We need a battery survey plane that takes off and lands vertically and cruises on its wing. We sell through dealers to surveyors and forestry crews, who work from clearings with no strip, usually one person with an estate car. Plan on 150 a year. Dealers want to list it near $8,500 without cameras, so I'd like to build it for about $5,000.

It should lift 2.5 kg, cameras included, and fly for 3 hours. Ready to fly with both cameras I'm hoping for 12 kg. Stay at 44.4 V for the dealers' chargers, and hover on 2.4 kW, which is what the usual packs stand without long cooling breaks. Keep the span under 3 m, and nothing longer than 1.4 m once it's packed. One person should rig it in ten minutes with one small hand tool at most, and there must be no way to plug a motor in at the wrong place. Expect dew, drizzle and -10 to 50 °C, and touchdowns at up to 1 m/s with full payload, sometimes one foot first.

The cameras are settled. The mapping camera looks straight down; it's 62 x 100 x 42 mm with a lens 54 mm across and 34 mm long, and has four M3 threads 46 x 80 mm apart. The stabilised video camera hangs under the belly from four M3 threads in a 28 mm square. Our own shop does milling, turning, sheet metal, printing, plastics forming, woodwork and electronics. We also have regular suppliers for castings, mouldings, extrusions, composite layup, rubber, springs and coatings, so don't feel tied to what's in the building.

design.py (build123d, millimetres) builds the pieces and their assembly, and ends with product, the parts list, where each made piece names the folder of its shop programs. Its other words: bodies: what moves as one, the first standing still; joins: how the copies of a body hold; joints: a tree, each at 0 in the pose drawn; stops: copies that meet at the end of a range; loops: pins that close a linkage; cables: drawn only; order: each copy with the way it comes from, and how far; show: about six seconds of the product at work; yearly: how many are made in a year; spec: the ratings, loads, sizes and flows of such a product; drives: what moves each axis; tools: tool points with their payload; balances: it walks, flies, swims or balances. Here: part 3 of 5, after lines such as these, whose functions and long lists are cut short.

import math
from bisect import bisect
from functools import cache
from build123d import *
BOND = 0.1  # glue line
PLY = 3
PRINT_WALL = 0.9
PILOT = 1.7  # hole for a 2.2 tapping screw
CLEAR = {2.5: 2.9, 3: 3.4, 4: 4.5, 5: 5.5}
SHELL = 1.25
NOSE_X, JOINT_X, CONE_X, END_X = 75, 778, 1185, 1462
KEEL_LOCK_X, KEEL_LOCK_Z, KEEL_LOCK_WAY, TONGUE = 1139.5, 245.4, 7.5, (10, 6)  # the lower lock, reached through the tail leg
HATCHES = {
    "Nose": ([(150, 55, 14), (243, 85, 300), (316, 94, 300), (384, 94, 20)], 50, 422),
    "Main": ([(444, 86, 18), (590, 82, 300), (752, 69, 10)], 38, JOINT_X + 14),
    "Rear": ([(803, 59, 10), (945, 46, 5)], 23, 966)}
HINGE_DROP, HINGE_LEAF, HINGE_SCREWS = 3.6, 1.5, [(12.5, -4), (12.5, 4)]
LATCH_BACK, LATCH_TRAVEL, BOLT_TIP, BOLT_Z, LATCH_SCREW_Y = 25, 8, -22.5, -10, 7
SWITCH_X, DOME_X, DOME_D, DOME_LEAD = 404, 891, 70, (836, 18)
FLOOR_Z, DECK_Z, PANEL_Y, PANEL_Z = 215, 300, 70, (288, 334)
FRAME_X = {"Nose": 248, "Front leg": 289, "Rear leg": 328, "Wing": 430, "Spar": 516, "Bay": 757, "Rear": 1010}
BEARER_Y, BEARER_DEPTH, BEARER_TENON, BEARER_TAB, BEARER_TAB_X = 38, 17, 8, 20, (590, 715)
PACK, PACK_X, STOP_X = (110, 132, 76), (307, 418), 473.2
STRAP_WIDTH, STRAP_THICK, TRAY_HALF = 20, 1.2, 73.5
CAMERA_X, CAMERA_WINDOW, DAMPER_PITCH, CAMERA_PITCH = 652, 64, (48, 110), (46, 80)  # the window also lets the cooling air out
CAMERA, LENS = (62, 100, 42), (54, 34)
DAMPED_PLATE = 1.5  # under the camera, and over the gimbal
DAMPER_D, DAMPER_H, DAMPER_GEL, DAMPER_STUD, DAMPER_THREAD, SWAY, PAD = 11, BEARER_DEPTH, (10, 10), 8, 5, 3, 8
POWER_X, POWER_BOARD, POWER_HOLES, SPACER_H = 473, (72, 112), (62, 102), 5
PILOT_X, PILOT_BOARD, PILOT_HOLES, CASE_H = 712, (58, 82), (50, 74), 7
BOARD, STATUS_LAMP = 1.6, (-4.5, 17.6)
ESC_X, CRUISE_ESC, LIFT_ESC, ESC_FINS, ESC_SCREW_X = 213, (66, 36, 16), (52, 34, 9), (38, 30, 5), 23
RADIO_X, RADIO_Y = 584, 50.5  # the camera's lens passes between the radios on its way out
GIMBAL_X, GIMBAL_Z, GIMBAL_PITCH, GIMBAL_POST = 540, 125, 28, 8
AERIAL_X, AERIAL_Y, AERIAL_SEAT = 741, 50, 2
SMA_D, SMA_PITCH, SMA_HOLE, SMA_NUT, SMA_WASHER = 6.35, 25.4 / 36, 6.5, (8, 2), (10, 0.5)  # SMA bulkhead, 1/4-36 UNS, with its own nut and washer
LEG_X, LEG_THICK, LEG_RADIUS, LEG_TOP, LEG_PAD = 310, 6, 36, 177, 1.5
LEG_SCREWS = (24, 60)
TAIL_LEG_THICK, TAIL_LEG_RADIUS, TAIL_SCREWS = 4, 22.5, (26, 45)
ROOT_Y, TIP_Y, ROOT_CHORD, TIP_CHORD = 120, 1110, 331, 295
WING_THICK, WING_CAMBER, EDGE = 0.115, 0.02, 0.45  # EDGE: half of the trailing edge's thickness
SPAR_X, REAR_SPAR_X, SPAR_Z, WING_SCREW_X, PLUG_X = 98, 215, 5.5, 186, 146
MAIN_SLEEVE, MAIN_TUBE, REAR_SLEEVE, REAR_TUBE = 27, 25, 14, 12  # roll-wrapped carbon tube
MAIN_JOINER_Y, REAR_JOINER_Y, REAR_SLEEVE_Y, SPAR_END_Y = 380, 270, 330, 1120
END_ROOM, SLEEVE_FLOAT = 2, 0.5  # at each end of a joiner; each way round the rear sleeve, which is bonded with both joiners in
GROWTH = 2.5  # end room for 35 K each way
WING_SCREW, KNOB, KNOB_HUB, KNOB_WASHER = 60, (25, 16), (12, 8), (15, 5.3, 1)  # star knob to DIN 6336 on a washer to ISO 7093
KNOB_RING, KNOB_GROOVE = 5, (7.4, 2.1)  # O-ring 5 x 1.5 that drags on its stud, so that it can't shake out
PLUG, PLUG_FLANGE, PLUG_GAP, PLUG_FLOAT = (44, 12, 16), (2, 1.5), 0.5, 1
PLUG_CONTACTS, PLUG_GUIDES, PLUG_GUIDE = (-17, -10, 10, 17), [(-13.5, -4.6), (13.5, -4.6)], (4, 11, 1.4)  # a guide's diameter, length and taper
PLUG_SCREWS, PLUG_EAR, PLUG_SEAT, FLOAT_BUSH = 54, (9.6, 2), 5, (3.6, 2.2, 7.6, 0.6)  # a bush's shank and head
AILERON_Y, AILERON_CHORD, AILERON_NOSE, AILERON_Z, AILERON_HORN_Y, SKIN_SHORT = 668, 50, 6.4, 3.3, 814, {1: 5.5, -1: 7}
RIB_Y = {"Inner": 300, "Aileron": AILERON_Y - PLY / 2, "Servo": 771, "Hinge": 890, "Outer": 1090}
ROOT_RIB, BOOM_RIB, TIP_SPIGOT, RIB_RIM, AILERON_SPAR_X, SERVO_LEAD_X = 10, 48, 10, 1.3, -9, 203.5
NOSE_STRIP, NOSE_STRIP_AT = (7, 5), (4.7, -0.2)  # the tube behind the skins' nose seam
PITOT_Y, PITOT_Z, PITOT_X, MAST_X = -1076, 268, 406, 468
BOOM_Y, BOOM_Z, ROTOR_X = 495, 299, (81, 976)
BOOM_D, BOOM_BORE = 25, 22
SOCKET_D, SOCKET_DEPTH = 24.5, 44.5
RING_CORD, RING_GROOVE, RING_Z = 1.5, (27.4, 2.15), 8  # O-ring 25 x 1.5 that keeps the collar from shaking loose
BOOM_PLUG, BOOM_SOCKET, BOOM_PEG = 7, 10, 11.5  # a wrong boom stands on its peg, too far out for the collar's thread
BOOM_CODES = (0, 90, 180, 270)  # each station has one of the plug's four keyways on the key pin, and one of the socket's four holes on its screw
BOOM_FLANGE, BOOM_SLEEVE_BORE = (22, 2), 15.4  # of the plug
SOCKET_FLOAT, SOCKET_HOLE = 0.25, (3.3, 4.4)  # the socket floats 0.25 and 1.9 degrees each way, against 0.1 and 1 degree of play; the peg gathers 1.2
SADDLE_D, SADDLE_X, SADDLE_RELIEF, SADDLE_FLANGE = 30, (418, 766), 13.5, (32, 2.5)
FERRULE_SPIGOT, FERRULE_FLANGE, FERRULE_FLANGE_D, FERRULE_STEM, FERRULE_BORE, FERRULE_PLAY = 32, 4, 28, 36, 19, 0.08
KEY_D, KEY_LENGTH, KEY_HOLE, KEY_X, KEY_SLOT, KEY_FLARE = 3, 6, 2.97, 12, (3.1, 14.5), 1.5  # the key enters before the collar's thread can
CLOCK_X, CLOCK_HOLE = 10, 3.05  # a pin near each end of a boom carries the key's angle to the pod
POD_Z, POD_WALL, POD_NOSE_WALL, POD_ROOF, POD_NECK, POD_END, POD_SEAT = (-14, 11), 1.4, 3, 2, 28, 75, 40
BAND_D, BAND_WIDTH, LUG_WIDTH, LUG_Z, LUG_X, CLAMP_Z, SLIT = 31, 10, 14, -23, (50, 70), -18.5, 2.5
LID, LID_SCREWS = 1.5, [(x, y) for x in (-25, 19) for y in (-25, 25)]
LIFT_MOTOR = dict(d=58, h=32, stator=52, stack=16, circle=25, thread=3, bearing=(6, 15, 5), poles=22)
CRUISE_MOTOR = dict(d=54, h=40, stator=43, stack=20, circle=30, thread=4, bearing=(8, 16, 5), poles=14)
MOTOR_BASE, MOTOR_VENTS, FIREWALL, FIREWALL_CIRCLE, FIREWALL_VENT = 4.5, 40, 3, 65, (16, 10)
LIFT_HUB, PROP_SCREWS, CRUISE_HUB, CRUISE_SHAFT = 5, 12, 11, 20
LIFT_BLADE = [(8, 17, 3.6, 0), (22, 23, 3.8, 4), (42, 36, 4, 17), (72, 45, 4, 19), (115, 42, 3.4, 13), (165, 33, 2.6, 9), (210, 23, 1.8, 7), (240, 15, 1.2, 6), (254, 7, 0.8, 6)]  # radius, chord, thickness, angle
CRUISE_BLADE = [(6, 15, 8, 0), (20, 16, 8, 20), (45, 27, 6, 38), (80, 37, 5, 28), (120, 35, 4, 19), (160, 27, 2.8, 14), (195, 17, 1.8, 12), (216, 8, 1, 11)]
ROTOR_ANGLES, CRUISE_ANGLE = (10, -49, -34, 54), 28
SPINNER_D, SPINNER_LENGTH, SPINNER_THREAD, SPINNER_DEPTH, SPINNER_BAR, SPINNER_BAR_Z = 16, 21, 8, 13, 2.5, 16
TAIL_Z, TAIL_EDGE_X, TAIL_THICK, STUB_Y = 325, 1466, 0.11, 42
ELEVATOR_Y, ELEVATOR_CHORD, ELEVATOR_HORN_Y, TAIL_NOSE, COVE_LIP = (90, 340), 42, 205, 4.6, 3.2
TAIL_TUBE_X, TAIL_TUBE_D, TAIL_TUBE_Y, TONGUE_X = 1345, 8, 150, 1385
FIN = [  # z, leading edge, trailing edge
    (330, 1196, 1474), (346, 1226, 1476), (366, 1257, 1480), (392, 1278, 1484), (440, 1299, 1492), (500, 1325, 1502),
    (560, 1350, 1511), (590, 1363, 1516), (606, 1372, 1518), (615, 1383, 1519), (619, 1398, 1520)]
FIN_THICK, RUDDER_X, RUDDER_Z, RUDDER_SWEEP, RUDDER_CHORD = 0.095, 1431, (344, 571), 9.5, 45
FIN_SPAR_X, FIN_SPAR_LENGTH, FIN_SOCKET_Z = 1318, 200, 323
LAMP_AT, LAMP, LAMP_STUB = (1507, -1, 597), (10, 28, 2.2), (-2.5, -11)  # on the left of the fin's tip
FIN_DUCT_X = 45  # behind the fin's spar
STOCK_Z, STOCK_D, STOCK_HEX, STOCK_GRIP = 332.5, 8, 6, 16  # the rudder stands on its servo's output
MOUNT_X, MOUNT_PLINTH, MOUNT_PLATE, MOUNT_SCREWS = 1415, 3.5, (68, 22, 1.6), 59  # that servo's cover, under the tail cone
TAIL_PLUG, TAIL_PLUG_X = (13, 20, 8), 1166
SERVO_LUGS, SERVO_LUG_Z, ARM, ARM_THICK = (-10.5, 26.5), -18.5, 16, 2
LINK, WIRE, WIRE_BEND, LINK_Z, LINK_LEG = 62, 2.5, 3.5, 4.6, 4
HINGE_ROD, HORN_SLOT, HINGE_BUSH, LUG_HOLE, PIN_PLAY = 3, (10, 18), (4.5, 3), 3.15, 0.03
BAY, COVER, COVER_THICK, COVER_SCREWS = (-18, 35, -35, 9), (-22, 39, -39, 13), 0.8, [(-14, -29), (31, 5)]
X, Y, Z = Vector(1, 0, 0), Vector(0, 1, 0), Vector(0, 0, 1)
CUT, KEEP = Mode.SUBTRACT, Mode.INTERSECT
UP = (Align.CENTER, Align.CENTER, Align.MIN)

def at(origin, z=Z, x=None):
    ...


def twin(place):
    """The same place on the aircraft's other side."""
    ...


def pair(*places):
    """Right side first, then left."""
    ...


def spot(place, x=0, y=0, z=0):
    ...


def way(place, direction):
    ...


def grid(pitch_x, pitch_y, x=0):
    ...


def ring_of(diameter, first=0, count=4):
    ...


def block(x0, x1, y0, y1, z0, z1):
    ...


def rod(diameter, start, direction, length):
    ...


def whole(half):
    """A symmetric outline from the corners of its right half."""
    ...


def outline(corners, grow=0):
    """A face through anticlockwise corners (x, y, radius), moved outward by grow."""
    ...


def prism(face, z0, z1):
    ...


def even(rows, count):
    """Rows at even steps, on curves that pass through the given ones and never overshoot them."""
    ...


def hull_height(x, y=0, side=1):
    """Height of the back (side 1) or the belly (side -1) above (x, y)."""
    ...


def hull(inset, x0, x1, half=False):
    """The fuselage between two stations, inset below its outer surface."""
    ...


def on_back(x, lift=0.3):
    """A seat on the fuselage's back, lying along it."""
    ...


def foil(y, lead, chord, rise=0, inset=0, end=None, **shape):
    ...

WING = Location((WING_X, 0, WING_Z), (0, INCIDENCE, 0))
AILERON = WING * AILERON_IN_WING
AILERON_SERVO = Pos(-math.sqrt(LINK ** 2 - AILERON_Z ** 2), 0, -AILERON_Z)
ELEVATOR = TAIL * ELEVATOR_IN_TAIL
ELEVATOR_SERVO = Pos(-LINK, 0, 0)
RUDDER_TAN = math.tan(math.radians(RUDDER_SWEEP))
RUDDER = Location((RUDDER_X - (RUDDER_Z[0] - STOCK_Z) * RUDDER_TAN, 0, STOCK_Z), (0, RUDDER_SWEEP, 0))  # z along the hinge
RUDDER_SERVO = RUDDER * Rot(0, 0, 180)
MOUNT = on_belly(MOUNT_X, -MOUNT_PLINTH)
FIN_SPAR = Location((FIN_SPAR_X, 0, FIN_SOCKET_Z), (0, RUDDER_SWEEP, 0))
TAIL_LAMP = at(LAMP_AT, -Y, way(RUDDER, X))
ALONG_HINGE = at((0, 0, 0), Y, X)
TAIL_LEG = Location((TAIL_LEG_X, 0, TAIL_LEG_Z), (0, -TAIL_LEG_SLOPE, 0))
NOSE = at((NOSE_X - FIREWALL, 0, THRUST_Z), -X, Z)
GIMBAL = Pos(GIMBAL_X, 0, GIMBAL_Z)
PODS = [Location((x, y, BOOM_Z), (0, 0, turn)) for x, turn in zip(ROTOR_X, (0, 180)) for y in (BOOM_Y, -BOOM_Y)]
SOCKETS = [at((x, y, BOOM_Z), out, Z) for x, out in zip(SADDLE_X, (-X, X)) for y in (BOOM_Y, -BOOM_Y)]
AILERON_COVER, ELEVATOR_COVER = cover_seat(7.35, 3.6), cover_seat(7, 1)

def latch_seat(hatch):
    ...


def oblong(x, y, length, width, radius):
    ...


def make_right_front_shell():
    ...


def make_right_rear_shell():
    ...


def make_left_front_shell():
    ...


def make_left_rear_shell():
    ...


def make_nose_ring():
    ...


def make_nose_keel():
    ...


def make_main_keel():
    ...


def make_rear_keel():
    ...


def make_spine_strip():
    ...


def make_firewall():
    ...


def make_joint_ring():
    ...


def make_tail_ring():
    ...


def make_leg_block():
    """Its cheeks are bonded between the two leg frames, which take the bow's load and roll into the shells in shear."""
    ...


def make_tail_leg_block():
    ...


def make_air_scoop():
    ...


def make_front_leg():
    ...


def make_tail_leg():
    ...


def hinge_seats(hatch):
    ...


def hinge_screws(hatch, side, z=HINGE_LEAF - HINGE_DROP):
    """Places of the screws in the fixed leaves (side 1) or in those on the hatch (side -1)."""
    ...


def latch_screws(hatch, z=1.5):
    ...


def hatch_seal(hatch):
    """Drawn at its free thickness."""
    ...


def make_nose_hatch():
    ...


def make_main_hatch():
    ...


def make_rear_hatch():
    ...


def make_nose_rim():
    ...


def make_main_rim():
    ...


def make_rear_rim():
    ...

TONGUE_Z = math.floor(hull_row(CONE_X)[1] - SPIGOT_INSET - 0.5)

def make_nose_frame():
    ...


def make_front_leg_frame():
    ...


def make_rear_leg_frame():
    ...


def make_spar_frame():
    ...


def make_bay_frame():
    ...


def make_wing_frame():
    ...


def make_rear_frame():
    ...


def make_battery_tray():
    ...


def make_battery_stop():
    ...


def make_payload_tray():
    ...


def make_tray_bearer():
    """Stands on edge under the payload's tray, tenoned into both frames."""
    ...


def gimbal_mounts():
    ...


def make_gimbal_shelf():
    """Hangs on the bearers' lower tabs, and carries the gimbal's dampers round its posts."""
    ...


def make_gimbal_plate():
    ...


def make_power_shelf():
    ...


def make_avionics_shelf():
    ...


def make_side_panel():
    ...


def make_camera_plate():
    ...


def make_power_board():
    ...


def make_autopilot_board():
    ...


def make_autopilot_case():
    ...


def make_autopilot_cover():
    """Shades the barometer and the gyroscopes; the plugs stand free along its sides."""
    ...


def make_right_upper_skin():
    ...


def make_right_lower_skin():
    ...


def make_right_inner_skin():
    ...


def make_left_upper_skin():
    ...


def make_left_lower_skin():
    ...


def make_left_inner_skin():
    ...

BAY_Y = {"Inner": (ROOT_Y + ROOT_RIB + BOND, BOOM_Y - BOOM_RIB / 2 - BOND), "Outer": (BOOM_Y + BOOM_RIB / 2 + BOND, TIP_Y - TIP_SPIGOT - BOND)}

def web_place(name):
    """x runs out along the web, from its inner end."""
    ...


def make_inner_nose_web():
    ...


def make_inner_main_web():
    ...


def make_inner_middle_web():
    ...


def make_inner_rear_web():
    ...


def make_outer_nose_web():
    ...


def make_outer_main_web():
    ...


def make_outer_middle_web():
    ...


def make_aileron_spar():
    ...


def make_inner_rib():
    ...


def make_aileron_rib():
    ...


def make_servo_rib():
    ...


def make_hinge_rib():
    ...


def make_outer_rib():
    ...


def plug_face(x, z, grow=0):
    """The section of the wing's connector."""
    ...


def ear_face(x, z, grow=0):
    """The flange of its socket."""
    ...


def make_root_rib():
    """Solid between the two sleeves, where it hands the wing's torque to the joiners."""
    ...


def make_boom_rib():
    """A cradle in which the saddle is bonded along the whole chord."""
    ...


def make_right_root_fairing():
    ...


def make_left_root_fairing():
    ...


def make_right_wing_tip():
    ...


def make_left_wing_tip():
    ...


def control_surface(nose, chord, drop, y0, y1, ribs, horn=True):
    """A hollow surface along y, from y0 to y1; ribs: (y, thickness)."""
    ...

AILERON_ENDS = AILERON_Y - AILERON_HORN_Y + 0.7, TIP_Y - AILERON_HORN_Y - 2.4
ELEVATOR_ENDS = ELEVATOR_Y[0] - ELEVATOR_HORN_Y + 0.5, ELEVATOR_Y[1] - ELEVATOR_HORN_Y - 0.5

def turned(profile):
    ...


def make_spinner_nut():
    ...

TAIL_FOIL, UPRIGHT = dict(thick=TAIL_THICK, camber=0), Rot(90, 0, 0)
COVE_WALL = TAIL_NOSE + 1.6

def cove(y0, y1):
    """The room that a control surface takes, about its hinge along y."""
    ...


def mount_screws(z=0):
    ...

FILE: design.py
def rudder_span():
    """Where the rudder begins and ends along its hinge."""
    return [(z - STOCK_Z) / math.cos(math.radians(RUDDER_SWEEP)) for z in RUDDER_Z]


def make_fin():
    def section(z, lead, trail, inset=0):
        chord = trail - lead
        thick = FIN_THICK * min(1, 208 / chord) * min(1, 0.35 + (FIN[-1][0] - z) / 30)
        end = RUDDER_X + (z - RUDDER_Z[0]) * RUDDER_TAN - COVE_WALL - 0.2 - lead if inset else None
        return UPRIGHT * foil(z, lead, chord, 0, inset, end, thick=thick, camber=0)
    rows = even(FIN, 28)
    with BuildPart() as bay:
        add(RUDDER * UPRIGHT * cove(-20, 300))
        add(block(1300, 1600, -30, 30, 300, RUDDER_Z[1]), mode=KEEP)
    with BuildPart() as room:
        add(Solid.make_loft([section(*row, PRINT_WALL + 0.1) for row in rows[:-3]]))
        add([block(1100, 1600, -20, 20, z - 0.5, z + 0.5) for z in (430, 510)], mode=CUT)
        add(hull(-1.5, CONE_X, END_X), mode=CUT)
        add([block(1100, 1600, -20, 20, 300, 336), block(1100, 1272, -20, 20, 300, 400), FIN_SPAR * rod(TAIL_TUBE_D + 2.4, (0, 0, 0), Z, FIN_SPAR_LENGTH + 2)], mode=CUT)
    with BuildPart() as fin:
        add(Solid.make_loft([section(*row) for row in rows]))
        add(room.part, mode=CUT)
        add(hull(-BOND, CONE_X, END_X), mode=CUT)
        add(block(1100, 1600, -30, 30, 300, 334), mode=CUT)
        add(bay.part, mode=CUT)
        add([FIN_SPAR * rod(TAIL_TUBE_D + 2 * BOND, (0, 0, 0), Z, FIN_SPAR_LENGTH + 0.5), FIN_SPAR * rod(6, (FIN_DUCT_X, 0, 0), Z, 220),
             RUDDER * rod(4.4, (0, 0, rudder_span()[1] - 5), Z, 14)], mode=CUT)
        add([prism(oblong(x, 0, length, 8, 3), z - 8, z + 8) for x, length, z in ((1295, 24, 340), (1341, 20, 340), (1390, 26, 340), (1358, 20, 430), (1412, 20, 430), (1373, 14, 510), (1420, 18, 510))],
            mode=CUT)  # let the powder out
        add(TAIL_LAMP * prism(oblong(0, 0, *LAMP[:2], 2), -BOND, 5), mode=CUT)
        add([TAIL_LAMP * rod(4.2, (*LAMP_STUB, 1), -Z, 2.7), rod(2.2, spot(TAIL_LAMP, *LAMP_STUB, -1), -X, 50)], mode=CUT)  # the lamp's lead
    return fin.part


def make_rudder():
    z0, z1 = rudder_span()
    with BuildPart() as rudder:
        add(UPRIGHT * control_surface(TAIL_NOSE, RUDDER_CHORD, 0, z0, z1 + 9, [(z0 + STOCK_GRIP / 2 + 1, STOCK_GRIP + 2), (z0 + 80, 1), (z0 + 155, 1), (z1 + 1, 7.9)], horn=False))
        add(RUDDER.inverse() * block(1300, 1600, -30, 30, RUDDER_Z[1] - 1.2, 700), mode=CUT)
        add(RUDDER.inverse() * block(RUDDER_X + TAIL_NOSE, 1600, -30, 30, 300, RUDDER_Z[0] - 0.8), mode=CUT)
        add(prism(hexagon(STOCK_HEX + 2 * BOND).rotate(Axis.Z, 30), z0 - 1, z0 + STOCK_GRIP + 0.5), mode=CUT)  # for the stock
        with Locations((0, 0, z1 - 4)):
            Cylinder(2, 12, align=UP)  # upper pintle
    return rudder.part


def make_rudder_servo_mount():
    """The cover under the tail cone; the servo comes out on it."""
    with BuildPart() as mount:
        add(RUDDER_SERVO * block(SERVO_LUGS[0] - 3, SERVO_LUGS[1] + 3, 5.3, 7.3, -60, SERVO_LUG_Z + 4))
        add([RUDDER_SERVO * block(x - 3, x + 3, 1, 6, -60, SERVO_LUG_Z + 4) for x in SERVO_LUGS])
        add(MOUNT * block(-60, 60, -20, 20, MOUNT_PLATE[2] / 2, 60), mode=CUT)
        with BuildSketch(Plane(MOUNT)):
            RectangleRounded(*MOUNT_PLATE[:2], 5)
        extrude(amount=MOUNT_PLATE[2])
        with Locations(*mount_screws(MOUNT_PLATE[2])):
            Hole(1.25, MOUNT_PLATE[2])
        with Locations(*[RUDDER_SERVO * at((x, 1, SERVO_LUG_Z), -Y) for x in SERVO_LUGS]):
            Hole(PILOT / 2, 5.2)
    return mount.part


# ---------------------------------------------------------------- bought units, drawn to their sizes

@cache
def motor_base(d, h, stator, stack, circle, thread, bearing, poles):
    with BuildPart() as base:
        with BuildSketch():
            Circle(d / 2 - 1)
            with PolarLocations(MOTOR_VENTS / 2, 4, 45):
                SlotOverall(14, 9, rotation=90, mode=CUT)
        extrude(amount=MOTOR_BASE)
        Cylinder(10, h - 4, align=UP)  # bearing tube
        Cylinder(bearing[1] / 2, h, align=UP, mode=CUT)
        with Locations(*ring_of(circle)):
            Cylinder(thread / 2, MOTOR_BASE, align=UP, mode=CUT)
    return base.part


@cache
def motor_windings(d, h, stator, stack, circle, thread, bearing, poles):
    with BuildPart() as windings:
        with BuildSketch(Plane.XY.offset((MOTOR_BASE + h - 2.5) / 2)):
            Circle(stator / 2)
            Circle(10, mode=CUT)
            with PolarLocations(stator / 2, 12):
                Rectangle(stator - 26, 2, mode=CUT)  # slots between twelve coils
        extrude(amount=stack / 2 + 1.5, both=True)
    return windings.part


def motor_bearing(bearing, **_):
    bore, outside, width = bearing
    return tube(outside, bore + 0.04, width)


def motor_bell(d, h, stator, stack, circle, thread, bearing, poles):
    with BuildPart() as bell:
        with BuildSketch(Plane.XY.offset(MOTOR_BASE + 0.5)):
            Circle(d / 2)
            Circle(d / 2 - 1.2, mode=CUT)
        extrude(amount=h - MOTOR_BASE - 2)
        with BuildSketch(Plane.XY.offset((MOTOR_BASE + h - 2.5) / 2)):
            with PolarLocations((stator + d) / 4 - 0.15, poles):
                Rectangle((d - stator) / 2 - 1, 0.72 * math.pi * stator / poles)  # magnets
        extrude(amount=stack / 2, both=True)
        with BuildSketch(Plane.XY.offset(h - 2.5)):
            Circle(d / 2)
            with PolarLocations(d * 0.33, 6, 30):
                RectangleRounded(d * 0.17, d * 0.22, 3, mode=CUT)
        extrude(amount=2)
        chamfer(bell.edges().group_by(Axis.Z)[-1].sort_by(SortBy.LENGTH)[-1], 1)
        with Locations((0, 0, h - 3.8)):
            Cylinder(10, 3.8, align=UP)  # propeller seat
        Cylinder(bearing[0] / 2, h, align=UP)
    return bell.part


@cache
def make_lift_motor_bell():
    with BuildPart() as bell:
        add(motor_bell(**LIFT_MOTOR))
        with Locations((0, 0, LIFT_MOTOR["h"])):
            Cylinder(2, LIFT_HUB - 1, align=UP)
            with Locations(*ring_of(PROP_SCREWS, 0, 2)):
                Cylinder(1.5, 3.8, align=(Align.CENTER, Align.CENTER, Align.MAX), mode=CUT)
    return bell.part


def make_cruise_motor_bell():
    with BuildPart() as bell:
        add(motor_bell(**CRUISE_MOTOR))
        with Locations((0, 0, CRUISE_MOTOR["h"])):
            Cylinder(SPINNER_THREAD / 2, CRUISE_SHAFT, align=UP)
    return bell.part


def propeller(rows, hub_d, hub, bore, hand, screws=()):
    """Two blades along x; hand 1 turns anticlockwise, seen from the side that it pulls toward."""
    blade = Solid.make_loft([
        Location((radius, 0, hub / 2), (angle, 0, 0)) * Rot(0, 0, -90) * foil(0, -0.45 * chord, chord, thick=(thick - EDGE) / chord)
        for radius, chord, thick, angle in even(rows, 14)])
    if hand < 0:
        blade = blade.mirror(Plane.XZ)
    with BuildPart() as part:
        Cylinder(hub_d / 2, hub, align=UP)
        add([blade, blade.rotate(Axis.Z, 180)])
        Cylinder(bore / 2, hub, align=UP, mode=CUT)
        for x, y in screws:
            add(rod(3.2, (x, y, 0), Z, hub), mode=CUT)
    return part.part


def make_lift_propeller(hand):
    return propeller(LIFT_BLADE, 26, LIFT_HUB, 4.05, hand, ring_of(PROP_SCREWS, 0, 2))


def make_cruise_propeller():
    return propeller(CRUISE_BLADE, 24, CRUISE_HUB, SPINNER_THREAD + 0.1, 1)


@cache
def make_propeller_plate():
    with BuildPart() as plate:
        with BuildSketch():
            Circle(11)
            with Locations(*ring_of(PROP_SCREWS, 0, 2)):
                Circle(CLEAR[3] / 2, mode=CUT)
        extrude(amount=LID)
    return plate.part


@cache
def tube(outside, bore, length):
    with BuildPart() as part:
        with BuildSketch():
            Circle(outside / 2)
            if bore:
                Circle(bore / 2, mode=CUT)
        extrude(amount=length)
    return part.part


@cache
def case(length, width, height, fins=0, radius=2):
    """A cased unit that stands on z = 0, with cooling fins if it has any."""
    with BuildPart() as part:
        with BuildSketch():
            RectangleRounded(length, width, radius)
        extrude(amount=height)
        if fins:
            with Locations((0, 0, height)):
                with GridLocations(0, width / (fins + 1), 1, fins):
                    Box(length, width / (fins + 1) / 2, height / 2, mode=CUT)
    return part.part


@cache
def grommet(length, width, plate):
    """Lines a hole or slot in a plate whose underside is z = 0."""
    def plan(grow):
        return SlotOverall(length + grow, width + grow, rotation=90, mode=Mode.PRIVATE) if length > width else Circle((width + grow) / 2, mode=Mode.PRIVATE)
    with BuildPart() as part:
        with BuildSketch():
            add(plan(2.4))
        extrude(amount=-1)
        with BuildSketch():
            add(plan(-0.1))
        extrude(amount=plate)
        with BuildSketch():
            add(plan(-1.6))
        extrude(amount=plate, both=True, mode=CUT)
    return part.part


@cache
def make_servo_case():
    with BuildPart() as servo:
        with BuildSketch(Plane.XY.offset(-33.5)):
            with Locations((8, 0)):
                RectangleRounded(30, 10, 1)
        extrude(amount=30)
        with BuildSketch(Plane.XZ):
            with Locations((8, SERVO_LUG_Z)):
                SlotCenterToCenter(SERVO_LUGS[1] - SERVO_LUGS[0], 6)
            with Locations(*[(x, SERVO_LUG_Z) for x in SERVO_LUGS]):
                Circle(1.2, mode=CUT)
        extrude(amount=1, both=True)
        with Locations((0, 0, -3.5)):
            Hole(2.53, 5)
    return servo.part


@cache
def make_servo_output():
    """The 25-tooth spline with its aluminium arm."""
    with BuildPart() as output:
        with BuildSketch():
            add(outline(whole([(-4, 4, 3.9), (4, 4, 10), (ARM + 2.8, 2.6, 2.2)])))
            with Locations((ARM, 0)):
                Circle((WIRE + PIN_PLAY) / 2, mode=CUT)  # reamed to the link's wire
        extrude(amount=ARM_THICK / 2, both=True)
        with Locations((0, 0, -8.3)):
            Cylinder(2.5, 10.5, align=UP)
        with Locations((0, 0, -3.3)):
            Cylinder(3.8, 3, align=UP)
    return output.part


def servo_spline(tight=0):
    """25 teeth."""
    return outline([point for pair_of_points in zip(ring_of(5 - tight, 0, 25), ring_of(4.5 - tight, 7.2, 25)) for point in pair_of_points])


def make_rudder_servo_output():
    """The same spline without the arm."""
    with BuildPart() as output:
        add([rod(5, (0, 0, -8.3), Z, 5.3), prism(servo_spline(), -3, 2.2)])
    return output.part


def make_rudder_stock():
    foot = rudder_span()[0]
    with BuildPart() as stock:
        add([rod(STOCK_D, (0, 0, -3), Z, foot + 3), prism(hexagon(STOCK_HEX).rotate(Axis.Z, 30), foot, foot + STOCK_GRIP)])
        add(prism(servo_spline(0.04), -3, 2.6), mode=CUT)
    return stock.part


@cache
def make_lift_controller():
    """Stands on z = 0, with its fins below."""
    with BuildPart() as controller:
        add(case(*LIFT_ESC))
        add(case(*ESC_FINS, 7, 1).mirror(Plane.XY))
        with Locations(*[at((x, y, 0), -Z) for x, y in ring_of(2 * ESC_SCREW_X, 0, 2)]):
            Hole(1.25, 6)
    return controller.part


@cache
def hinge_leaf(side):
    """A pinned nylon hinge about y: the fixed leaf (1), with its pin, or the hatch's leaf (-1)."""
    top = HINGE_LEAF - HINGE_DROP
    with BuildPart() as leaf:
        with BuildSketch(Plane.XY.offset(-HINGE_DROP)):
            with Locations((side * 10.2, 0)):
                RectangleRounded(15.6, 16, 2)
            with Locations(*[(side * x, y) for x, y in HINGE_SCREWS]):
                Circle(1.2, mode=CUT)
        extrude(amount=HINGE_LEAF)
        for y0, y1 in ((-6, -3), (3, 6)) if side > 0 else ((-2.85, 2.85),):
            with BuildSketch(Plane.XZ.offset(-y0)):
                Circle(2)
                Polygon(*[(side * x, z) for x, z in ((0, -1.8), (2.6, -HINGE_DROP), (8, -HINGE_DROP), (8, top), (1.2, 1.2))][::side], align=None)
                if side < 0:
                    Circle(0.8, mode=CUT)
            extrude(amount=y0 - y1)
        if side > 0:
            add(rod(1.5, (0, -4, 0), Y, 8))
    return leaf.part


@cache
def make_latch_body():
    with BuildPart() as body:
        with BuildSketch():
            RectangleRounded(30, 20, 3)
            with Locations((0, LATCH_SCREW_Y), (0, -LATCH_SCREW_Y)):
                Circle(1.2, mode=CUT)
        extrude(amount=1.5)
        add(block(-13, 11.4, -3.5, 3.5, BOLT_Z - 3, 0))
        add(rod(3.1, (-14, 0, BOLT_Z), X, 24.4), mode=CUT)
        with BuildSketch(Plane.XY.offset(BOLT_Z)):
            SlotCenterToCenter(LATCH_TRAVEL, 3.04)
        extrude(amount=3 - BOLT_Z, mode=CUT)
    return body.part


@cache
def make_latch_bolt():
    with BuildPart() as bolt:
        add(rod(3, (BOLT_TIP, 0, BOLT_Z), X, 2 - BOLT_TIP))
        fillet(bolt.edges().group_by(Axis.X)[0], 1.2)
        with Locations((-LATCH_TRAVEL / 2, 0, BOLT_Z)):
            Cylinder(1.4, 3 - BOLT_Z, align=UP)
        with Locations((-LATCH_TRAVEL / 2, 0, 2)):
            Cylinder(2.4, 11, align=UP)
        fillet(bolt.edges().group_by(Axis.Z)[-1], 1.5)
    return bolt.part


def make_safety_switch():
    with BuildPart() as switch:
        with BuildSketch():
            RectangleRounded(26, 26, 3)
        extrude(amount=1.6)
        Cylinder(5.5, 2.6, align=UP)
        add(rod(12, (0, 0, 0), -Z, 15))
    return switch.part


def make_tail_lamp():
    with BuildPart() as lamp:
        with BuildSketch():
            RectangleRounded(LAMP[0] - 2 * BOND, LAMP[1] - 2 * BOND, 2)
        extrude(amount=LAMP[2])
        fillet(lamp.edges().group_by(Axis.Z)[-1], 1)
        add(rod(4, (*LAMP_STUB, 0), -Z, 1.6))
    return lamp.part


def make_satellite_dome():
    with BuildPart() as dome:
        with BuildSketch(Plane.XZ):
            with BuildLine():
                Polyline((0, 21), (0, 0), (DOME_D / 2 - 3, 0), (DOME_D / 2, 3), (DOME_D / 2, 9))
                EllipticalCenterArc((0, 9), DOME_D / 2, 12, start_angle=0, arc_size=90)
            make_face()
        revolve(axis=Axis.Z)
    return dome.part


def contact_pin(d, length, taper):
    """Points to -z."""
    return turned([(0, 0), (0, -length), (d / 2 - taper, -length), (d / 2, 2 * taper - length), (d / 2, 0)])


def contact_hole(d, depth, lead):
    return turned([(0, 0), (0, -depth), (d / 2, -depth), (d / 2, -lead), (d / 2 + lead, 0)])


@cache
def make_root_plug():
    """The wing's half of its blind-mate connector: two guide pins lead four power contacts and a row of signal contacts."""
    with BuildPart() as plug:
        with BuildSketch(Plane.XZ):
            RectangleRounded(10, 6, 1)
        extrude(amount=6)
        chamfer(plug.edges().group_by(Axis.Y)[0], 0.5)
        for grow, depth in ((0, PLUG[1]), PLUG_FLANGE):
            with BuildSketch(Plane.XZ):
                add(plug_face(0, 0, grow))
            extrude(amount=-depth)
        add([at((x, 0, 0), Y) * contact_pin(3.6, 6, 0.5) for x in PLUG_CONTACTS])
        add([at((x, 0, z), Y) * contact_pin(*PLUG_GUIDE) for x, z in PLUG_GUIDES])
    return plug.part

@cache
def make_root_socket():
    """The fuselage's half; its ears ride on two bushes."""
    with BuildPart() as socket:
        with BuildSketch(Plane.XZ.offset(PLUG_GAP)):
            add(plug_face(0, 0))
        extrude(amount=PLUG[1] - PLUG_GAP)
        with BuildSketch(Plane.XZ.offset(PLUG_SEAT)):
            add(ear_face(0, 0))
            with GridLocations(PLUG_SCREWS, 0, 2, 1):
                Circle(FLOAT_BUSH[0] / 2 + PLUG_FLOAT, mode=CUT)
        extrude(amount=-PLUG_EAR[1])
        with BuildSketch(Plane.XZ):
            RectangleRounded(10.2, 6.2, 1)
        extrude(amount=6.5, mode=CUT)
        add([at((x, -PLUG_GAP, 0), Y) * contact_hole(3.8, 6, 0.3) for x in PLUG_CONTACTS], mode=CUT)
        add([at((x, -PLUG_GAP, z), Y) * contact_hole(PLUG_GUIDE[0] + 0.1, PLUG[1], 0.6) for x, z in PLUG_GUIDES], mode=CUT)
    return socket.part


@cache
def make_float_bush():
    shank, length, head, high = FLOAT_BUSH
    return turned([(1.2, 0), (shank / 2, 0), (shank / 2, length), (head / 2, length), (head / 2, length + high), (1.2, length + high)])


# x, y, diameter, length, lead-in: two power contacts, two signal contacts and the peg, which finds no hole at a wrong station
BOOM_CONTACTS = [(0, 4.5, 3.5, 6, 0.4), (0, -4.5, 3.5, 6, 0.4), (-5.5, 1.3, 1, 4.5, 0.2), (-5.5, -1.3, 1, 4.5, 0.2), (5.2, 5.2, 3, BOOM_PEG, 0.6)]


@cache
def make_boom_plug():
    """Bonded in the ferrule up to its flange, with one keyway on the key pin; its contacts point to -z."""
    key, (flange, thick) = FERRULE_SPIGOT - KEY_X, BOOM_FLANGE
    with BuildPart() as plug:
        Cylinder(FERRULE_BORE / 2 - BOND / 2, key + KEY_D, align=UP)
        chamfer(plug.edges().group_by(Axis.Z)[-1], 0.5)
        add(rod(BOOM_SLEEVE_BORE, (0, 0, BOOM_PLUG), Z, key), mode=CUT)
        with Locations((0, 0, key - KEY_D / 2 - 0.5)):
            with PolarLocations(FERRULE_BORE / 2, len(BOOM_CODES)):
                Box(6, KEY_SLOT[0], 2 * KEY_D, align=UP, mode=CUT)
        add(rod(flange, (0, 0, 0), -Z, thick))
        add([Pos(x, y, -thick) * contact_pin(*size) for x, y, *size in BOOM_CONTACTS])
    return plug.part


@cache
def make_boom_socket():
    """Lies loose on the shoulder in the saddle; a screw in an oversize hole keeps it there and clocks it."""
    back, radius = FERRULE_SPIGOT - SOCKET_DEPTH, SOCKET_D / 2 - SOCKET_FLOAT
    with BuildPart() as socket:
        add(rod(2 * radius, (0, 0, back), Z, BOOM_SOCKET))
        add([Pos(x, y, back + BOOM_SOCKET) * contact_hole(d + 0.04, length, lead) for x, y, d, length, lead in BOOM_CONTACTS], mode=CUT)
        with Locations(*[at((x, y, back + BOOM_SOCKET / 2), (x, y, 0)) for x, y in ring_of(2 * radius, 0, len(BOOM_CODES))]):
            Hole(SOCKET_HOLE[0] / 2, SOCKET_HOLE[1])
    return socket.part


def make_tail_plug(pins):
    """Half of the tail's latching connector, hanging from z = 0; the halves meet at x = 0."""
    length, width, height = TAIL_PLUG
    with BuildPart() as plug:
        with BuildSketch(Plane.YZ):
            with Locations((0, -height / 2)):
                RectangleRounded(width, height, 1)
        extrude(amount=length if pins else -length)
        with BuildSketch(Plane.YZ):
            with Locations((0, -height / 2)):
                Rectangle(width - 3 + 0.04 * (not pins), height - 3 + 0.04 * (not pins))
        extrude(amount=-6 if pins else -6.5, mode=Mode.ADD if pins else CUT)
    return plug.part


@cache
def o_ring(bore):
    with BuildPart() as ring:
        Torus((bore + RING_CORD) / 2, RING_CORD / 2)
    return ring.part


@cache
def make_pack():
    with BuildPart() as pack:
        Box(*PACK, align=UP)
        fillet(pack.edges().filter_by(Axis.X), 4)
    return pack.part


@cache
def make_strap():
    with BuildPart() as strap:
        with BuildSketch(Plane.YZ):
            with Locations((0, (PACK[2] - PLY) / 2)):
                RectangleRounded(PACK[1] + 2 * STRAP_THICK, PACK[2] + PLY + 2 * STRAP_THICK, 2)
                RectangleRounded(PACK[1], PACK[2] + PLY, 0.8, mode=CUT)
        extrude(amount=STRAP_WIDTH / 2, both=True)
    return strap.part


def make_mapping_camera():
    with BuildPart() as camera:
        add(case(*CAMERA, radius=5))
        add(rod(LENS[0], (0, 0, 0), -Z, LENS[1]))
        add(rod(44, (0, 0, -LENS[1]), Z, 2), mode=CUT)
        with Locations(*[at((x, y, 0), -Z) for x, y in grid(*CAMERA_PITCH)]):
            Hole(1.5, 6)
    return camera.part


@cache
def make_damper():
    """A column of gel between a studded plate and a tapped cup."""
    gel, length = DAMPER_GEL
    with BuildPart() as damper:
        add([rod(DAMPER_D, (0, 0, 0), Z, 1), rod(gel, (0, 0, 1), Z, length), rod(DAMPER_D, (0, 0, 1 + length), Z, DAMPER_H - 1 - length), rod(3, (0, 0, 0), -Z, DAMPER_STUD)])
        with Locations((0, 0, DAMPER_H)):
            Hole(1.5, DAMPER_THREAD)
    return damper.part


def make_gimbal_base():
    with BuildPart() as base:
        with BuildSketch(Plane.XY.offset(48)):
            RectangleRounded(42, 42, 7)
        extrude(amount=4)
        with Locations((0, 0, 40)):
            Cylinder(17, 8, align=UP)  # pan motor
        with Locations(*[(x, y, 52) for x, y in grid(GIMBAL_PITCH, GIMBAL_PITCH)]):
            Cylinder(GIMBAL_POST / 2, FLOOR_Z - GIMBAL_Z - 52, align=UP)
        with Locations(*[(x, y, FLOOR_Z - GIMBAL_Z) for x, y in grid(GIMBAL_PITCH, GIMBAL_PITCH)]):
            Hole(1.5, 8)
        add(rod(8.1, (0, 0, 40), Z, 7), mode=CUT)
    return base.part


def make_gimbal_yoke():
    with BuildPart() as yoke:
        with BuildSketch(Plane.XZ):
            add(outline([(0, 34), (44, 34, 14), (66, 20, 6), (66, 0), (74, 0), (74, 26, 10), (50, 39.8, 16), (0, 39.8)]))
        extrude(amount=9, both=True)
        add([rod(34, (0, 0, 33.5), Z, 6.3), rod(8, (0, 0, 39), Z, 7), rod(34, (54, 0, 0), X, 21)])  # pan rotor, roll motor
        add(rod(8.1, (54, 0, 0), X, 7), mode=CUT)
    return yoke.part


def make_gimbal_arm():
    with BuildPart() as arm:
        with BuildSketch():
            add(outline([(0, -44), (30, -44, 16), (52, -20, 12), (52, 0), (46, 0), (46, -17, 8), (28, -38, 12), (0, -38)]))
        extrude(amount=8, both=True)
        add([rod(32, (46, 0, 0), X, 7.8), rod(8, (53, 0, 0), X, 7), rod(30, (0, -31, 0), -Y, 14)])  # roll rotor, tilt motor
        add(rod(8.1, (0, -31, 0), -Y, 7), mode=CUT)
    return arm.part


def make_gimbal_camera():
    with BuildPart() as camera:
        Sphere(32, rotation=(90, 0, 0))
        Box(70, 54, 70, mode=KEEP)
        add([rod(36, (0, 0, 0), -X, 33), rod(28, (0, 0, 0), -Y, 30.8), rod(8, (0, -30, 0), -Y, 7)])
        add(rod(28, (-31.5, 0, 0), -X, 3), mode=CUT)
    return camera.part


@cache
def make_aerial_socket():
    """An SMA bulkhead socket, whose flange hangs from z = 0."""
    with BuildPart() as socket:
        add([rod(SMA_D, (0, 0, -AERIAL_SEAT - 6), Z, AERIAL_SEAT + 16), prism(hexagon(9), -AERIAL_SEAT, 0)])
    return socket.part


def make_aerial(knee=0):
    """An SMA rod aerial, hanging from z = 0; the thinner one has a knee."""
    with BuildPart() as aerial:
        if knee:
            add(rod(10, (0, 0, 0), -Z, 58))
            with Locations((0, 0, -58)):
                Sphere(5.6)
            add(Solid.make_cone(3.8, 2.6, 110, Plane((0, 0, -58), z_dir=(-math.sin(math.radians(knee)), 0, -math.cos(math.radians(knee))))))
        else:
            add(rod(10, (0, 0, 0), -Z, 170))
            fillet(aerial.edges().group_by(Axis.Z)[0], 3)
        Hole(SMA_D / 2, 7)
    return aerial.part


def make_airspeed_probe():
    return turned([(0, 0), (5, 0), (5, MAST_X + 16 - PITOT_X - 3), (3, MAST_X + 16 - PITOT_X), (1, MAST_X + 16 - PITOT_X), (1, 60), (0, 60)])


def hexagon(flats):
    return outline(ring_of(flats / math.cos(math.pi / 6), 0, 6))


HEADS = {"ISO4762": {2.5: (4.5, 2.5, 2), 3: (5.5, 3, 2.5), 4: (7, 4, 3)}, "ISO7380": {2.5: (4.7, 1.4, 1.5), 3: (5.7, 1.65, 2), 4: (7.6, 2.2, 2.5)}}


@cache
def screw(kind, d, length):
    head, high, key = HEADS[kind][d]
    crown = [(head / 2, high - 0.1 * d), (head / 2 - 0.1 * d, high)] if kind == "ISO4762" else [(head / 2, 0.15 * high), (0.42 * head, 0.55 * high), (0.27 * head, high)]
    with BuildPart() as part:
        add(turned([(0, -length), (0.38 * d, -length), (d / 2, 0.12 * d - length), (d / 2, 0), (head / 2, 0), *crown, (0, high)]))
        add(prism(hexagon(key), high * 0.4, high), mode=CUT)
    return part.part


@cache
def tapping_screw(length):
    with BuildPart() as part:
        add(turned([(0, -length), (0.2, -length), (1.1, 1.76 - length), (1.1, 0), (2.1, 0), (2.1, 1.06), (1.4, 1.83), (0, 1.83)]))
        with Locations((0, 0, 1.83)):
            Box(2.2, 0.5, 2, mode=CUT)
            Box(0.5, 2.2, 2, mode=CUT)
    return part.part


@cache
def nut(d, flats, high):
    with BuildPart() as part:
        extrude(hexagon(flats), amount=high, dir=Z)
        Cylinder(d / 2, high, align=UP, mode=CUT)
    return part.part


@cache
def lock_nut(d, flats, high):
    with BuildPart() as part:
        add(nut(d, flats, 0.8 * d))
        Cylinder(0.45 * flats, high, align=UP)
        Cylinder(d / 2, high, align=UP, mode=CUT)
    return part.part


@cache
def insert(d, length):
    return turned([(d / 2, -length), (d / 2 + 0.5, -length), (d / 2 + 0.5, 0), (d / 2, 0)])


@cache
def dowel(d, length):
    return turned([(0, 0), (0.4 * d, 0), (d / 2, 0.1 * d), (d / 2, length - 0.1 * d), (0.4 * d, length), (0, length)])


@cache
def make_wing_screw():
    """A star knob with its stud."""
    (d, high), (hub, neck) = KNOB, KNOB_HUB
    with BuildPart() as knob:
        with BuildSketch(Plane.XY.offset(neck)) as star:
            Circle(d / 2)
            with PolarLocations(0.56 * d, 7):
                Circle(0.15 * d, mode=CUT)
            fillet(star.vertices(), 0.06 * d)
        extrude(amount=high - neck)
        with Locations((0, 0, high - 0.9 * d)):
            Sphere(0.9 * d, mode=KEEP)
        add(turned([(0, -WING_SCREW), (2, -WING_SCREW), (2.5, 0.5 - WING_SCREW), (2.5, 0), (hub / 2, 0), (hub / 2, neck), (0, neck)]))
    return knob.part


# ---------------------------------------------------------------- where the copies go

def on(places, *steps):
    return [place * step for place in places for step in steps]


def up(points, z=0):
    return [Pos(x, y, z) for x, y in points]


def down(points, z=0):
    return [at((x, y, z), -Z, X) for x, y in points]


def spanwise(x, y):
    return WING * at((x, y, SPAR_Z), Y, X)


def ribs_at(y):
    return pair(WING * Pos(0, y, 0))


TRAY_Z, SHELF_Z, GIMBAL_SHELF_Z = FLOOR_Z + PLY, DECK_Z + PLY, FLOOR_Z - BEARER_DEPTH
MOTORS = on(PODS, Pos(0, 0, POD_Z[1]))
ROTORS = [Location(motor.position, (0, 0, angle)) for motor, angle in zip(MOTORS, ROTOR_ANGLES)]
HUBS = on(ROTORS, Pos(0, 0, LIFT_MOTOR["h"]))
CRUISE_ROTOR = NOSE * Rot(0, 0, CRUISE_ANGLE)
CRUISE_SEAT = CRUISE_ROTOR * Pos(0, 0, CRUISE_MOTOR["h"])
BOOM_LENGTHS = SADDLE_X[0] - ROTOR_X[0] - POD_SEAT - FERRULE_FLANGE, ROTOR_X[1] - SADDLE_X[1] - POD_SEAT - FERRULE_FLANGE
LEG_HOLES = grid(*LEG_SCREWS, LEG_X)
TAIL_LEG_HOLES = [(x, 0) for x in TAIL_SCREWS]
FIREWALL_HOLES = ring_of(FIREWALL_CIRCLE, 45)
POWER_POSTS = grid(*POWER_HOLES, POWER_X)
DAMPERS = up(grid(*DAMPER_PITCH, CAMERA_X), TRAY_Z) + up(gimbal_mounts(), GIMBAL_SHELF_Z)
AERIALS = [(AERIAL_X, -AERIAL_Y), (AERIAL_X, AERIAL_Y)]
POWER = Pos(POWER_X, 0, SHELF_Z + SPACER_H)
AUTOPILOT = Pos(PILOT_X, 0, SHELF_Z + PAD)
PILOT_TOP = AUTOPILOT * Pos(0, 0, CASE_H + BOARD)
CAMERA_PLATE = Pos(CAMERA_X, 0, TRAY_Z + DAMPER_H)
PACKS = [Pos(x, 0, TRAY_Z) for x in PACK_X]
PLUGS = [place * Rot(0, 0, turn) for place, turn in zip(pair(WING * Pos(PLUG_X, ROOT_Y, SPAR_Z)), (0, 180))]  # the left one is turned end for end, not over
FLOAT_SEATS = on(PLUGS, *(at((side * PLUG_SCREWS / 2, -PLUG_SEAT, 0), Y, X) for side in (1, -1)))
KNOB_SEATS = pair(WING * at((WING_SCREW_X, PANEL_Y, SPAR_Z), -Y, X))
TAIL_JOINT = Pos(TAIL_PLUG_X, 0, TONGUE_Z - TONGUE[1] - BOND)
HINGES = [seat for hatch in HATCHES for seat in hinge_seats(hatch)]
LATCHES = [latch_seat(hatch) for hatch in HATCHES]
AILERON_ROD = RIB_Y["Aileron"] - PLY / 2 - AILERON_HORN_Y, TIP_Y - AILERON_HORN_Y - 1
ELEVATOR_ROD = STUB_Y + 0.5, ELEVATOR_Y[1] + 11.5
BOOM_JOINTS = [place * Location((0, 0, -FERRULE_SPIGOT), (0, 0, code)) for place, code in zip(SOCKETS, BOOM_CODES)]
CLOCK_PINS = on(SOCKETS, at((0, BOOM_D / 2 - 0.2, FERRULE_FLANGE + CLOCK_X), -Y)) + on(PODS, at((POD_SEAT + CLOCK_X, BAND_D / 2, 0), -Y))
CARBON_TUBES = {  # outside, bore, inner end, outer end
    "Main wing sleeve": (MAIN_SLEEVE, MAIN_TUBE + 0.1, ROOT_Y + GROWTH, BAY_Y["Inner"][1]),
    "Rear wing sleeve": (REAR_SLEEVE, REAR_TUBE + 0.1, ROOT_Y, REAR_SLEEVE_Y),
    "Main spar": (MAIN_TUBE, MAIN_TUBE - 2, MAIN_JOINER_Y, SPAR_END_Y),
    "Rear spar": (REAR_TUBE, REAR_TUBE - 2, REAR_JOINER_Y, BOOM_Y - SADDLE_D / 2),
    "Main joiner": (MAIN_TUBE, MAIN_TUBE - 3, END_ROOM - MAIN_JOINER_Y, MAIN_JOINER_Y - END_ROOM),
    "Rear joiner": (REAR_TUBE, REAR_TUBE - 2, END_ROOM - REAR_JOINER_Y, REAR_JOINER_Y - END_ROOM),
    "Main centre sleeve": (MAIN_SLEEVE, MAIN_TUBE + 0.1, 0.5 - ROOT_Y, ROOT_Y - 0.5),
    "Rear centre sleeve": (REAR_SLEEVE, REAR_TUBE + 0.1, 0.5 - ROOT_Y, ROOT_Y - 0.5)}


def wing_tube(name):
    outside, bore, y0, y1 = CARBON_TUBES[name]
    return tube(outside, bore, y1 - y0)


def tube_place(name):
    return spanwise(SPAR_X if name.startswith("Main") else REAR_SPAR_X, CARBON_TUBES[name][2])


def nose_strip(bay):
    return tube(*NOSE_STRIP, BAY_Y[bay][1] - BAY_Y[bay][0])


def nose_strip_places(bay):
    return pair(WING * at((NOSE_STRIP_AT[0], BAY_Y[bay][0], NOSE_STRIP_AT[1]), Y, X))


def web_places(name):
    return pair(WING * web_place(name))


# Right aileron, left aileron, right elevator, left elevator, rudder
SERVO_SEATS = [AILERON * AILERON_SERVO, ELEVATOR * ELEVATOR_SERVO]
COVER_SEATS = [seat * cover for seat, cover in zip(SERVO_SEATS, (AILERON_COVER, ELEVATOR_COVER))]
SURFACES = [*pair(AILERON), *pair(ELEVATOR)]
SERVOS = [place for seat in SERVO_SEATS for place in pair(seat * ALONG_HINGE)] + [RUDDER_SERVO]
ARMS = [place for seat in SERVO_SEATS for place in pair(seat * ALONG_HINGE * Rot(0, 0, 90))]
HORN_PINS = [spot(surface, 0, 0, -ARM) for surface in SURFACES]
ARM_PINS = [spot(arm, ARM) for arm in ARMS]
LINKS = [at(start, way(arm, Z), end - start) for arm, start, end in zip(ARMS, ARM_PINS, HORN_PINS)]
BUSHES = [side(surface * at((0, y, 0), inward, X)) for surface, ends in ((AILERON, AILERON_ENDS), (ELEVATOR, ELEVATOR_ENDS))
          for side in (lambda p: p, twin) for y, inward in zip(ends, (Y, -Y))]
KEEPERS = [at(pin - way(arm, Z) * (ARM_THICK / 2 + 0.2), -way(arm, Z)) for arm, *pins in zip(ARMS, ARM_PINS, HORN_PINS) for pin in pins]
SERVO_SCREWS = [place for seat in SERVO_SEATS for side in (lambda p: p, twin) for place in map(side, on([seat], *down([(x, SERVO_LUG_Z) for x in SERVO_LUGS], -1)))]
SERVO_SCREWS += [RUDDER_SERVO * at((x, -1, SERVO_LUG_Z), -Y) for x in SERVO_LUGS]
COVER_FIXINGS = [place for seat in COVER_SEATS for place in pair(*on([seat], *down(COVER_SCREWS, -COVER_THICK)))]


def motor_bearings(places, h, bearing, **_):
    return on(places, Pos(), Pos(0, 0, h - 4 - bearing[2]))


if __name__ == "__main__":
    tapper = tapping_screw(6.5)
    upper_skin, left_hand, right_hand = make_right_upper_skin(), make_lift_propeller(-1), make_lift_propeller(1)
    assembly = Compound(children=[
        Location() * make_right_front_shell(),  # Right front shell-1
        Location() * make_left_front_shell(),  # Left front shell-1
        Location() * make_right_rear_shell(),  # Right rear shell-1
        Location() * make_left_rear_shell(),  # Left rear shell-1
        Location() * make_nose_ring(),  # Nose ring-1
        Location() * make_joint_ring(),  # Joint ring-1
        Location() * make_tail_ring(),  # Tail ring-1
        Location() * make_nose_keel(),  # Nose keel-1
        Location() * make_main_keel(),  # Main keel-1
        Location() * make_rear_keel(),  # Rear keel-1
        Location() * make_spine_strip(),  # Spine strip-1
        Location() * make_air_scoop(),  # Air scoop-1
        Location() * make_leg_block(),  # Leg block-1
        Location() * make_tail_leg_block(),  # Tail leg block-1
        Location() * make_nose_rim(),  # Nose rim-1
        Location() * make_main_rim(),  # Main rim-1
        Location() * make_rear_rim(),  # Rear rim-1
        Location() * hatch_seal("Nose"),  # Nose seal-1
        Location() * hatch_seal("Main"),  # Main seal-1
        Location() * make_nose_hatch(),  # Nose hatch-1
        Location() * make_main_hatch(),  # Main hatch-1
        Location() * make_rear_hatch(),  # Rear hatch-1
        *[place * hinge_leaf(1) for place in HINGES],  # Fixed hinge leaf
        *[place * hinge_leaf(-1) for place in HINGES],  # Hatch hinge leaf
        *[place * tapper for hatch in HATCHES for place in hinge_screws(hatch, 1)],  # Deck hinge screw
        *[place * tapper for hatch in HATCHES for place in hinge_screws(hatch, -1)],  # Hatch hinge screw
        *[place * make_latch_body() for place in LATCHES],  # Latch body
        *[place * make_latch_bolt() for place in LATCHES],  # Latch bolt
        *[place * tapper for hatch in HATCHES for place in latch_screws(hatch)],  # Latch screw
        on_back(SWITCH_X) * make_safety_switch(),  # Safety switch-1
        on_back(DOME_X) * make_satellite_dome(),  # Satellite dome-1
        Pos(*DOME_LEAD, hull_height(*DOME_LEAD) - SHELL) * grommet(6, 6, SHELL),  # Dome grommet-1
        Pos(LEG_X, 0, 0) * make_front_leg(),  # Front leg-1
        Location() * make_tail_leg(),  # Tail leg-1
        *[place * insert(4, 8) for place in down(LEG_HOLES, LEG_TOP) + on([TAIL_LEG], *down(TAIL_LEG_HOLES))],  # Leg insert
        *[place * screw("ISO7380", 4, 12) for place in down(LEG_HOLES, LEG_TOP - LEG_THICK) + on([TAIL_LEG], *down(TAIL_LEG_HOLES, -TAIL_LEG_THICK))],  # Leg screw
        Pos(FRAME_X["Nose"], 0, 0) * make_nose_frame(),  # Nose frame-1
        Pos(FRAME_X["Front leg"], 0, 0) * make_front_leg_frame(),  # Front leg frame-1
        Pos(FRAME_X["Rear leg"], 0, 0) * make_rear_leg_frame(),  # Rear leg frame-1
        Pos(FRAME_X["Wing"], 0, 0) * make_wing_frame(),  # Wing frame-1
        Pos(FRAME_X["Spar"], 0, 0) * make_spar_frame(),  # Spar frame-1
        Pos(FRAME_X["Bay"], 0, 0) * make_bay_frame(),  # Bay frame-1
        Pos(FRAME_X["Rear"], 0, 0) * make_rear_frame(),  # Rear frame-1
        Pos(0, 0, FLOOR_Z) * make_battery_tray(),  # Battery tray-1
        Pos(STOP_X, 0, TRAY_Z) * make_battery_stop(),  # Battery stop-1
        Pos(0, 0, FLOOR_Z) * make_payload_tray(),  # Payload tray-1
        *[place * make_tray_bearer() for place in pair(Pos(0, BEARER_Y, FLOOR_Z))],  # Tray bearer
        Pos(0, 0, DECK_Z) * make_power_shelf(),  # Power shelf-1
        Pos(0, 0, DECK_Z) * make_avionics_shelf(),  # Avionics shelf-1
        *[place * make_side_panel() for place in pair(Pos(0, PANEL_Y + PLY / 2, 0))],  # Side panel
        *[place * make_pack() for place in PACKS],  # Battery pack
        *[place * make_strap() for place in PACKS],  # Battery strap
        POWER * make_power_board(),  # Power board-1
        *[place * tube(6, 3.2, SPACER_H) for place in up(POWER_POSTS, SHELF_Z)],  # Board spacer
        *[place * screw("ISO7380", 3, 14) for place in down(POWER_POSTS, DECK_Z)],  # Board screw
        *[place * lock_nut(3, 5.5, 4) for place in up(POWER_POSTS, SHELF_Z + SPACER_H + BOARD)],  # Board nut
        *[place * case(PAD, PAD, PAD, radius=0.5) for place in up(grid(*PILOT_HOLES, PILOT_X), SHELF_Z)],  # Damping pad
        AUTOPILOT * make_autopilot_case(),  # Autopilot case-1
        AUTOPILOT * Pos(0, 0, CASE_H) * make_autopilot_board(),  # Autopilot board-1
        PILOT_TOP * make_autopilot_cover(),  # Autopilot cover-1
        *[place * tapper for place in on([PILOT_TOP], *up(grid(*PILOT_HOLES)))],  # Autopilot screw
        Pos(PILOT_X, 57, SHELF_Z) * case(36, 20, 9),  # Receiver-1
        Pos(RADIO_X, -RADIO_Y, TRAY_Z) * case(50, 32, 14),  # Telemetry radio-1
        Pos(RADIO_X, RADIO_Y, TRAY_Z) * case(56, 44, 18, 7),  # Video link-1
        *[place * make_aerial_socket() for place in up(AERIALS, FLOOR_Z)],  # Aerial socket
        Pos(*AERIALS[0], FLOOR_Z - AERIAL_SEAT) * make_aerial(),  # Telemetry aerial-1
        Pos(*AERIALS[1], FLOOR_Z - AERIAL_SEAT) * make_aerial(20),  # Video aerial-1
        *[place * tube(SMA_WASHER[0], SMA_HOLE, SMA_WASHER[1]) for place in up(AERIALS, TRAY_Z)],  # Aerial washer
        *[place * nut(SMA_D, *SMA_NUT) for place in up(AERIALS, TRAY_Z + SMA_WASHER[1])],  # Aerial nut
        *[place * make_damper() for place in DAMPERS],  # Damper
        *[place * lock_nut(3, 5.5, 4) for place in on(DAMPERS, *down([(0, 0)], -PLY))],  # Damper nut
        *[place * screw("ISO4762", 3, 5) for place in on(DAMPERS, Pos(0, 0, DAMPER_H + DAMPED_PLATE))],  # Damper screw
        CAMERA_PLATE * make_camera_plate(),  # Camera plate-1
        CAMERA_PLATE * Pos(0, 0, DAMPED_PLATE) * make_mapping_camera(),  # Mapping camera-1
        *[place * screw("ISO7380", 3, 6) for place in on([CAMERA_PLATE], *down(grid(*CAMERA_PITCH)))],  # Camera screw
        Pos(0, 0, GIMBAL_SHELF_Z - PLY) * make_gimbal_shelf(),  # Gimbal shelf-1
        Pos(0, 0, FLOOR_Z) * make_gimbal_plate(),  # Gimbal plate-1
        GIMBAL * make_gimbal_base(),  # Gimbal base-1
        GIMBAL * make_gimbal_yoke(),  # Gimbal yoke-1
        GIMBAL * make_gimbal_arm(),  # Gimbal arm-1
        GIMBAL * make_gimbal_camera(),  # Gimbal camera-1
        *[place * screw("ISO4762", 3, 8) for place in up(grid(GIMBAL_PITCH, GIMBAL_PITCH, GIMBAL_X), FLOOR_Z + DAMPED_PLATE)],  # Gimbal screw
        Pos(ESC_X, 0, TRAY_Z) * case(*CRUISE_ESC, 6),  # Cruise controller-1
        NOSE * make_firewall(),  # Firewall-1
        NOSE * Rot(0, 0, 135) * Pos(MOTOR_VENTS / 2, 0, -FIREWALL) * grommet(*FIREWALL_VENT, FIREWALL),  # Firewall grommet-1
        *[place * insert(3, 4) for place in on([NOSE], *up(FIREWALL_HOLES, -FIREWALL))],  # Firewall insert
        *[place * screw("ISO4762", 3, 8) for place in on([NOSE], *up(FIREWALL_HOLES))],  # Firewall screw
        NOSE * motor_base(**CRUISE_MOTOR),  # Cruise motor base-1
        NOSE * motor_windings(**CRUISE_MOTOR),  # Cruise motor stator-1
        *[place * motor_bearing(**CRUISE_MOTOR) for place in motor_bearings([NOSE], **CRUISE_MOTOR)],  # Cruise motor bearing
        CRUISE_ROTOR * make_cruise_motor_bell(),  # Cruise motor bell-1
        *[place * screw("ISO4762", 4, 8) for place in on([NOSE], *down(ring_of(CRUISE_MOTOR["circle"]), -FIREWALL))],  # Cruise motor screw
        CRUISE_SEAT * make_cruise_propeller(),  # Cruise propeller-1
        CRUISE_SEAT * Pos(0, 0, CRUISE_HUB) * make_spinner_nut(),  # Spinner nut-1
        Location() * make_right_root_fairing(),  # Right root fairing-1
        Location() * make_left_root_fairing(),  # Left root fairing-1
        *[place * make_root_socket() for place in PLUGS],  # Root socket
        *[place * make_float_bush() for place in FLOAT_SEATS],  # Float bush
        *[place * tapping_screw(9.5) for place in on(FLOAT_SEATS, Pos(0, 0, FLOAT_BUSH[1] + FLOAT_BUSH[3]))],  # Root socket screw
        tube_place("Main centre sleeve") * wing_tube("Main centre sleeve"),  # Main centre sleeve-1
        tube_place("Rear centre sleeve") * wing_tube("Rear centre sleeve"),  # Rear centre sleeve-1
        tube_place("Main joiner") * wing_tube("Main joiner"),  # Main joiner-1
        tube_place("Rear joiner") * wing_tube("Rear joiner"),  # Rear joiner-1
        *[place * make_wing_screw() for place in on(KNOB_SEATS, Pos(0, 0, KNOB_WASHER[2]))],  # Wing screw
        *[place * tube(*KNOB_WASHER) for place in KNOB_SEATS],  # Wing screw washer
        *[place * o_ring(KNOB_RING) for place in on(KNOB_SEATS, Pos(0, 0, -PLY - KNOB_GROOVE[1] / 2))],  # Wing screw ring
        WING * upper_skin,  # Right upper skin-1
        WING * make_left_upper_skin(),  # Left upper skin-1
        WING * make_right_lower_skin(),  # Right lower skin-1
        WING * make_left_lower_skin(),  # Left lower skin-1
        WING * make_right_inner_skin(),  # Right inner skin-1
        WING * make_left_inner_skin(),  # Left inner skin-1
        WING * make_right_wing_tip(),  # Right wing tip-1
        WING * make_left_wing_tip(),  # Left wing tip-1
        *[place * wing_tube("Main wing sleeve") for place in pair(tube_place("Main wing sleeve"))],  # Main wing sleeve
        *[place * wing_tube("Rear wing sleeve") for place in pair(tube_place("Rear wing sleeve"))],  # Rear wing sleeve
        *[place * wing_tube("Main spar") for place in pair(tube_place("Main spar"))],  # Main spar
        *[place * wing_tube("Rear spar") for place in pair(tube_place("Rear spar"))],  # Rear spar
        *[place * make_root_rib() for place in ribs_at(ROOT_Y + ROOT_RIB / 2)],  # Root rib
        *[place * make_inner_rib() for place in ribs_at(RIB_Y["Inner"])],  # Inner rib
        *[place * make_boom_rib() for place in ribs_at(BOOM_Y)],  # Boom rib
        *[place * make_aileron_rib() for place in ribs_at(RIB_Y["Aileron"])],  # Aileron rib
        *[place * make_servo_rib() for place in ribs_at(RIB_Y["Servo"])],  # Servo rib
        *[place * make_hinge_rib() for place in ribs_at(RIB_Y["Hinge"])],  # Hinge rib
        *[place * make_outer_rib() for place in ribs_at(RIB_Y["Outer"])],  # Outer rib
        *[place * make_inner_nose_web() for place in web_places("Inner nose web")],  # Inner nose web
        *[place * make_inner_main_web() for place in web_places("Inner main web")],  # Inner main web
        *[place * make_inner_middle_web() for place in web_places("Inner middle web")],  # Inner middle web
        *[place * make_inner_rear_web() for place in web_places("Inner rear web")],  # Inner rear web
        *[place * make_outer_nose_web() for place in web_places("Outer nose web")],  # Outer nose web
        *[place * make_outer_main_web() for place in web_places("Outer main web")],  # Outer main web
        *[place * make_outer_middle_web() for place in web_places("Outer middle web")],  # Outer middle web
        *[place * make_aileron_spar() for place in web_places("Aileron spar")],  # Aileron spar
        *[place * nose_strip("Inner") for place in nose_strip_places("Inner")],  # Inner nose strip
        *[place * nose_strip("Outer") for place in nose_strip_places("Outer")],  # Outer nose strip
        *[place * insert(5, 8) for place in pair(WING * at((WING_SCREW_X, ROOT_Y, SPAR_Z), -Y, X))],  # Root insert
        *[place * make_root_plug() for place in PLUGS],  # Root plug
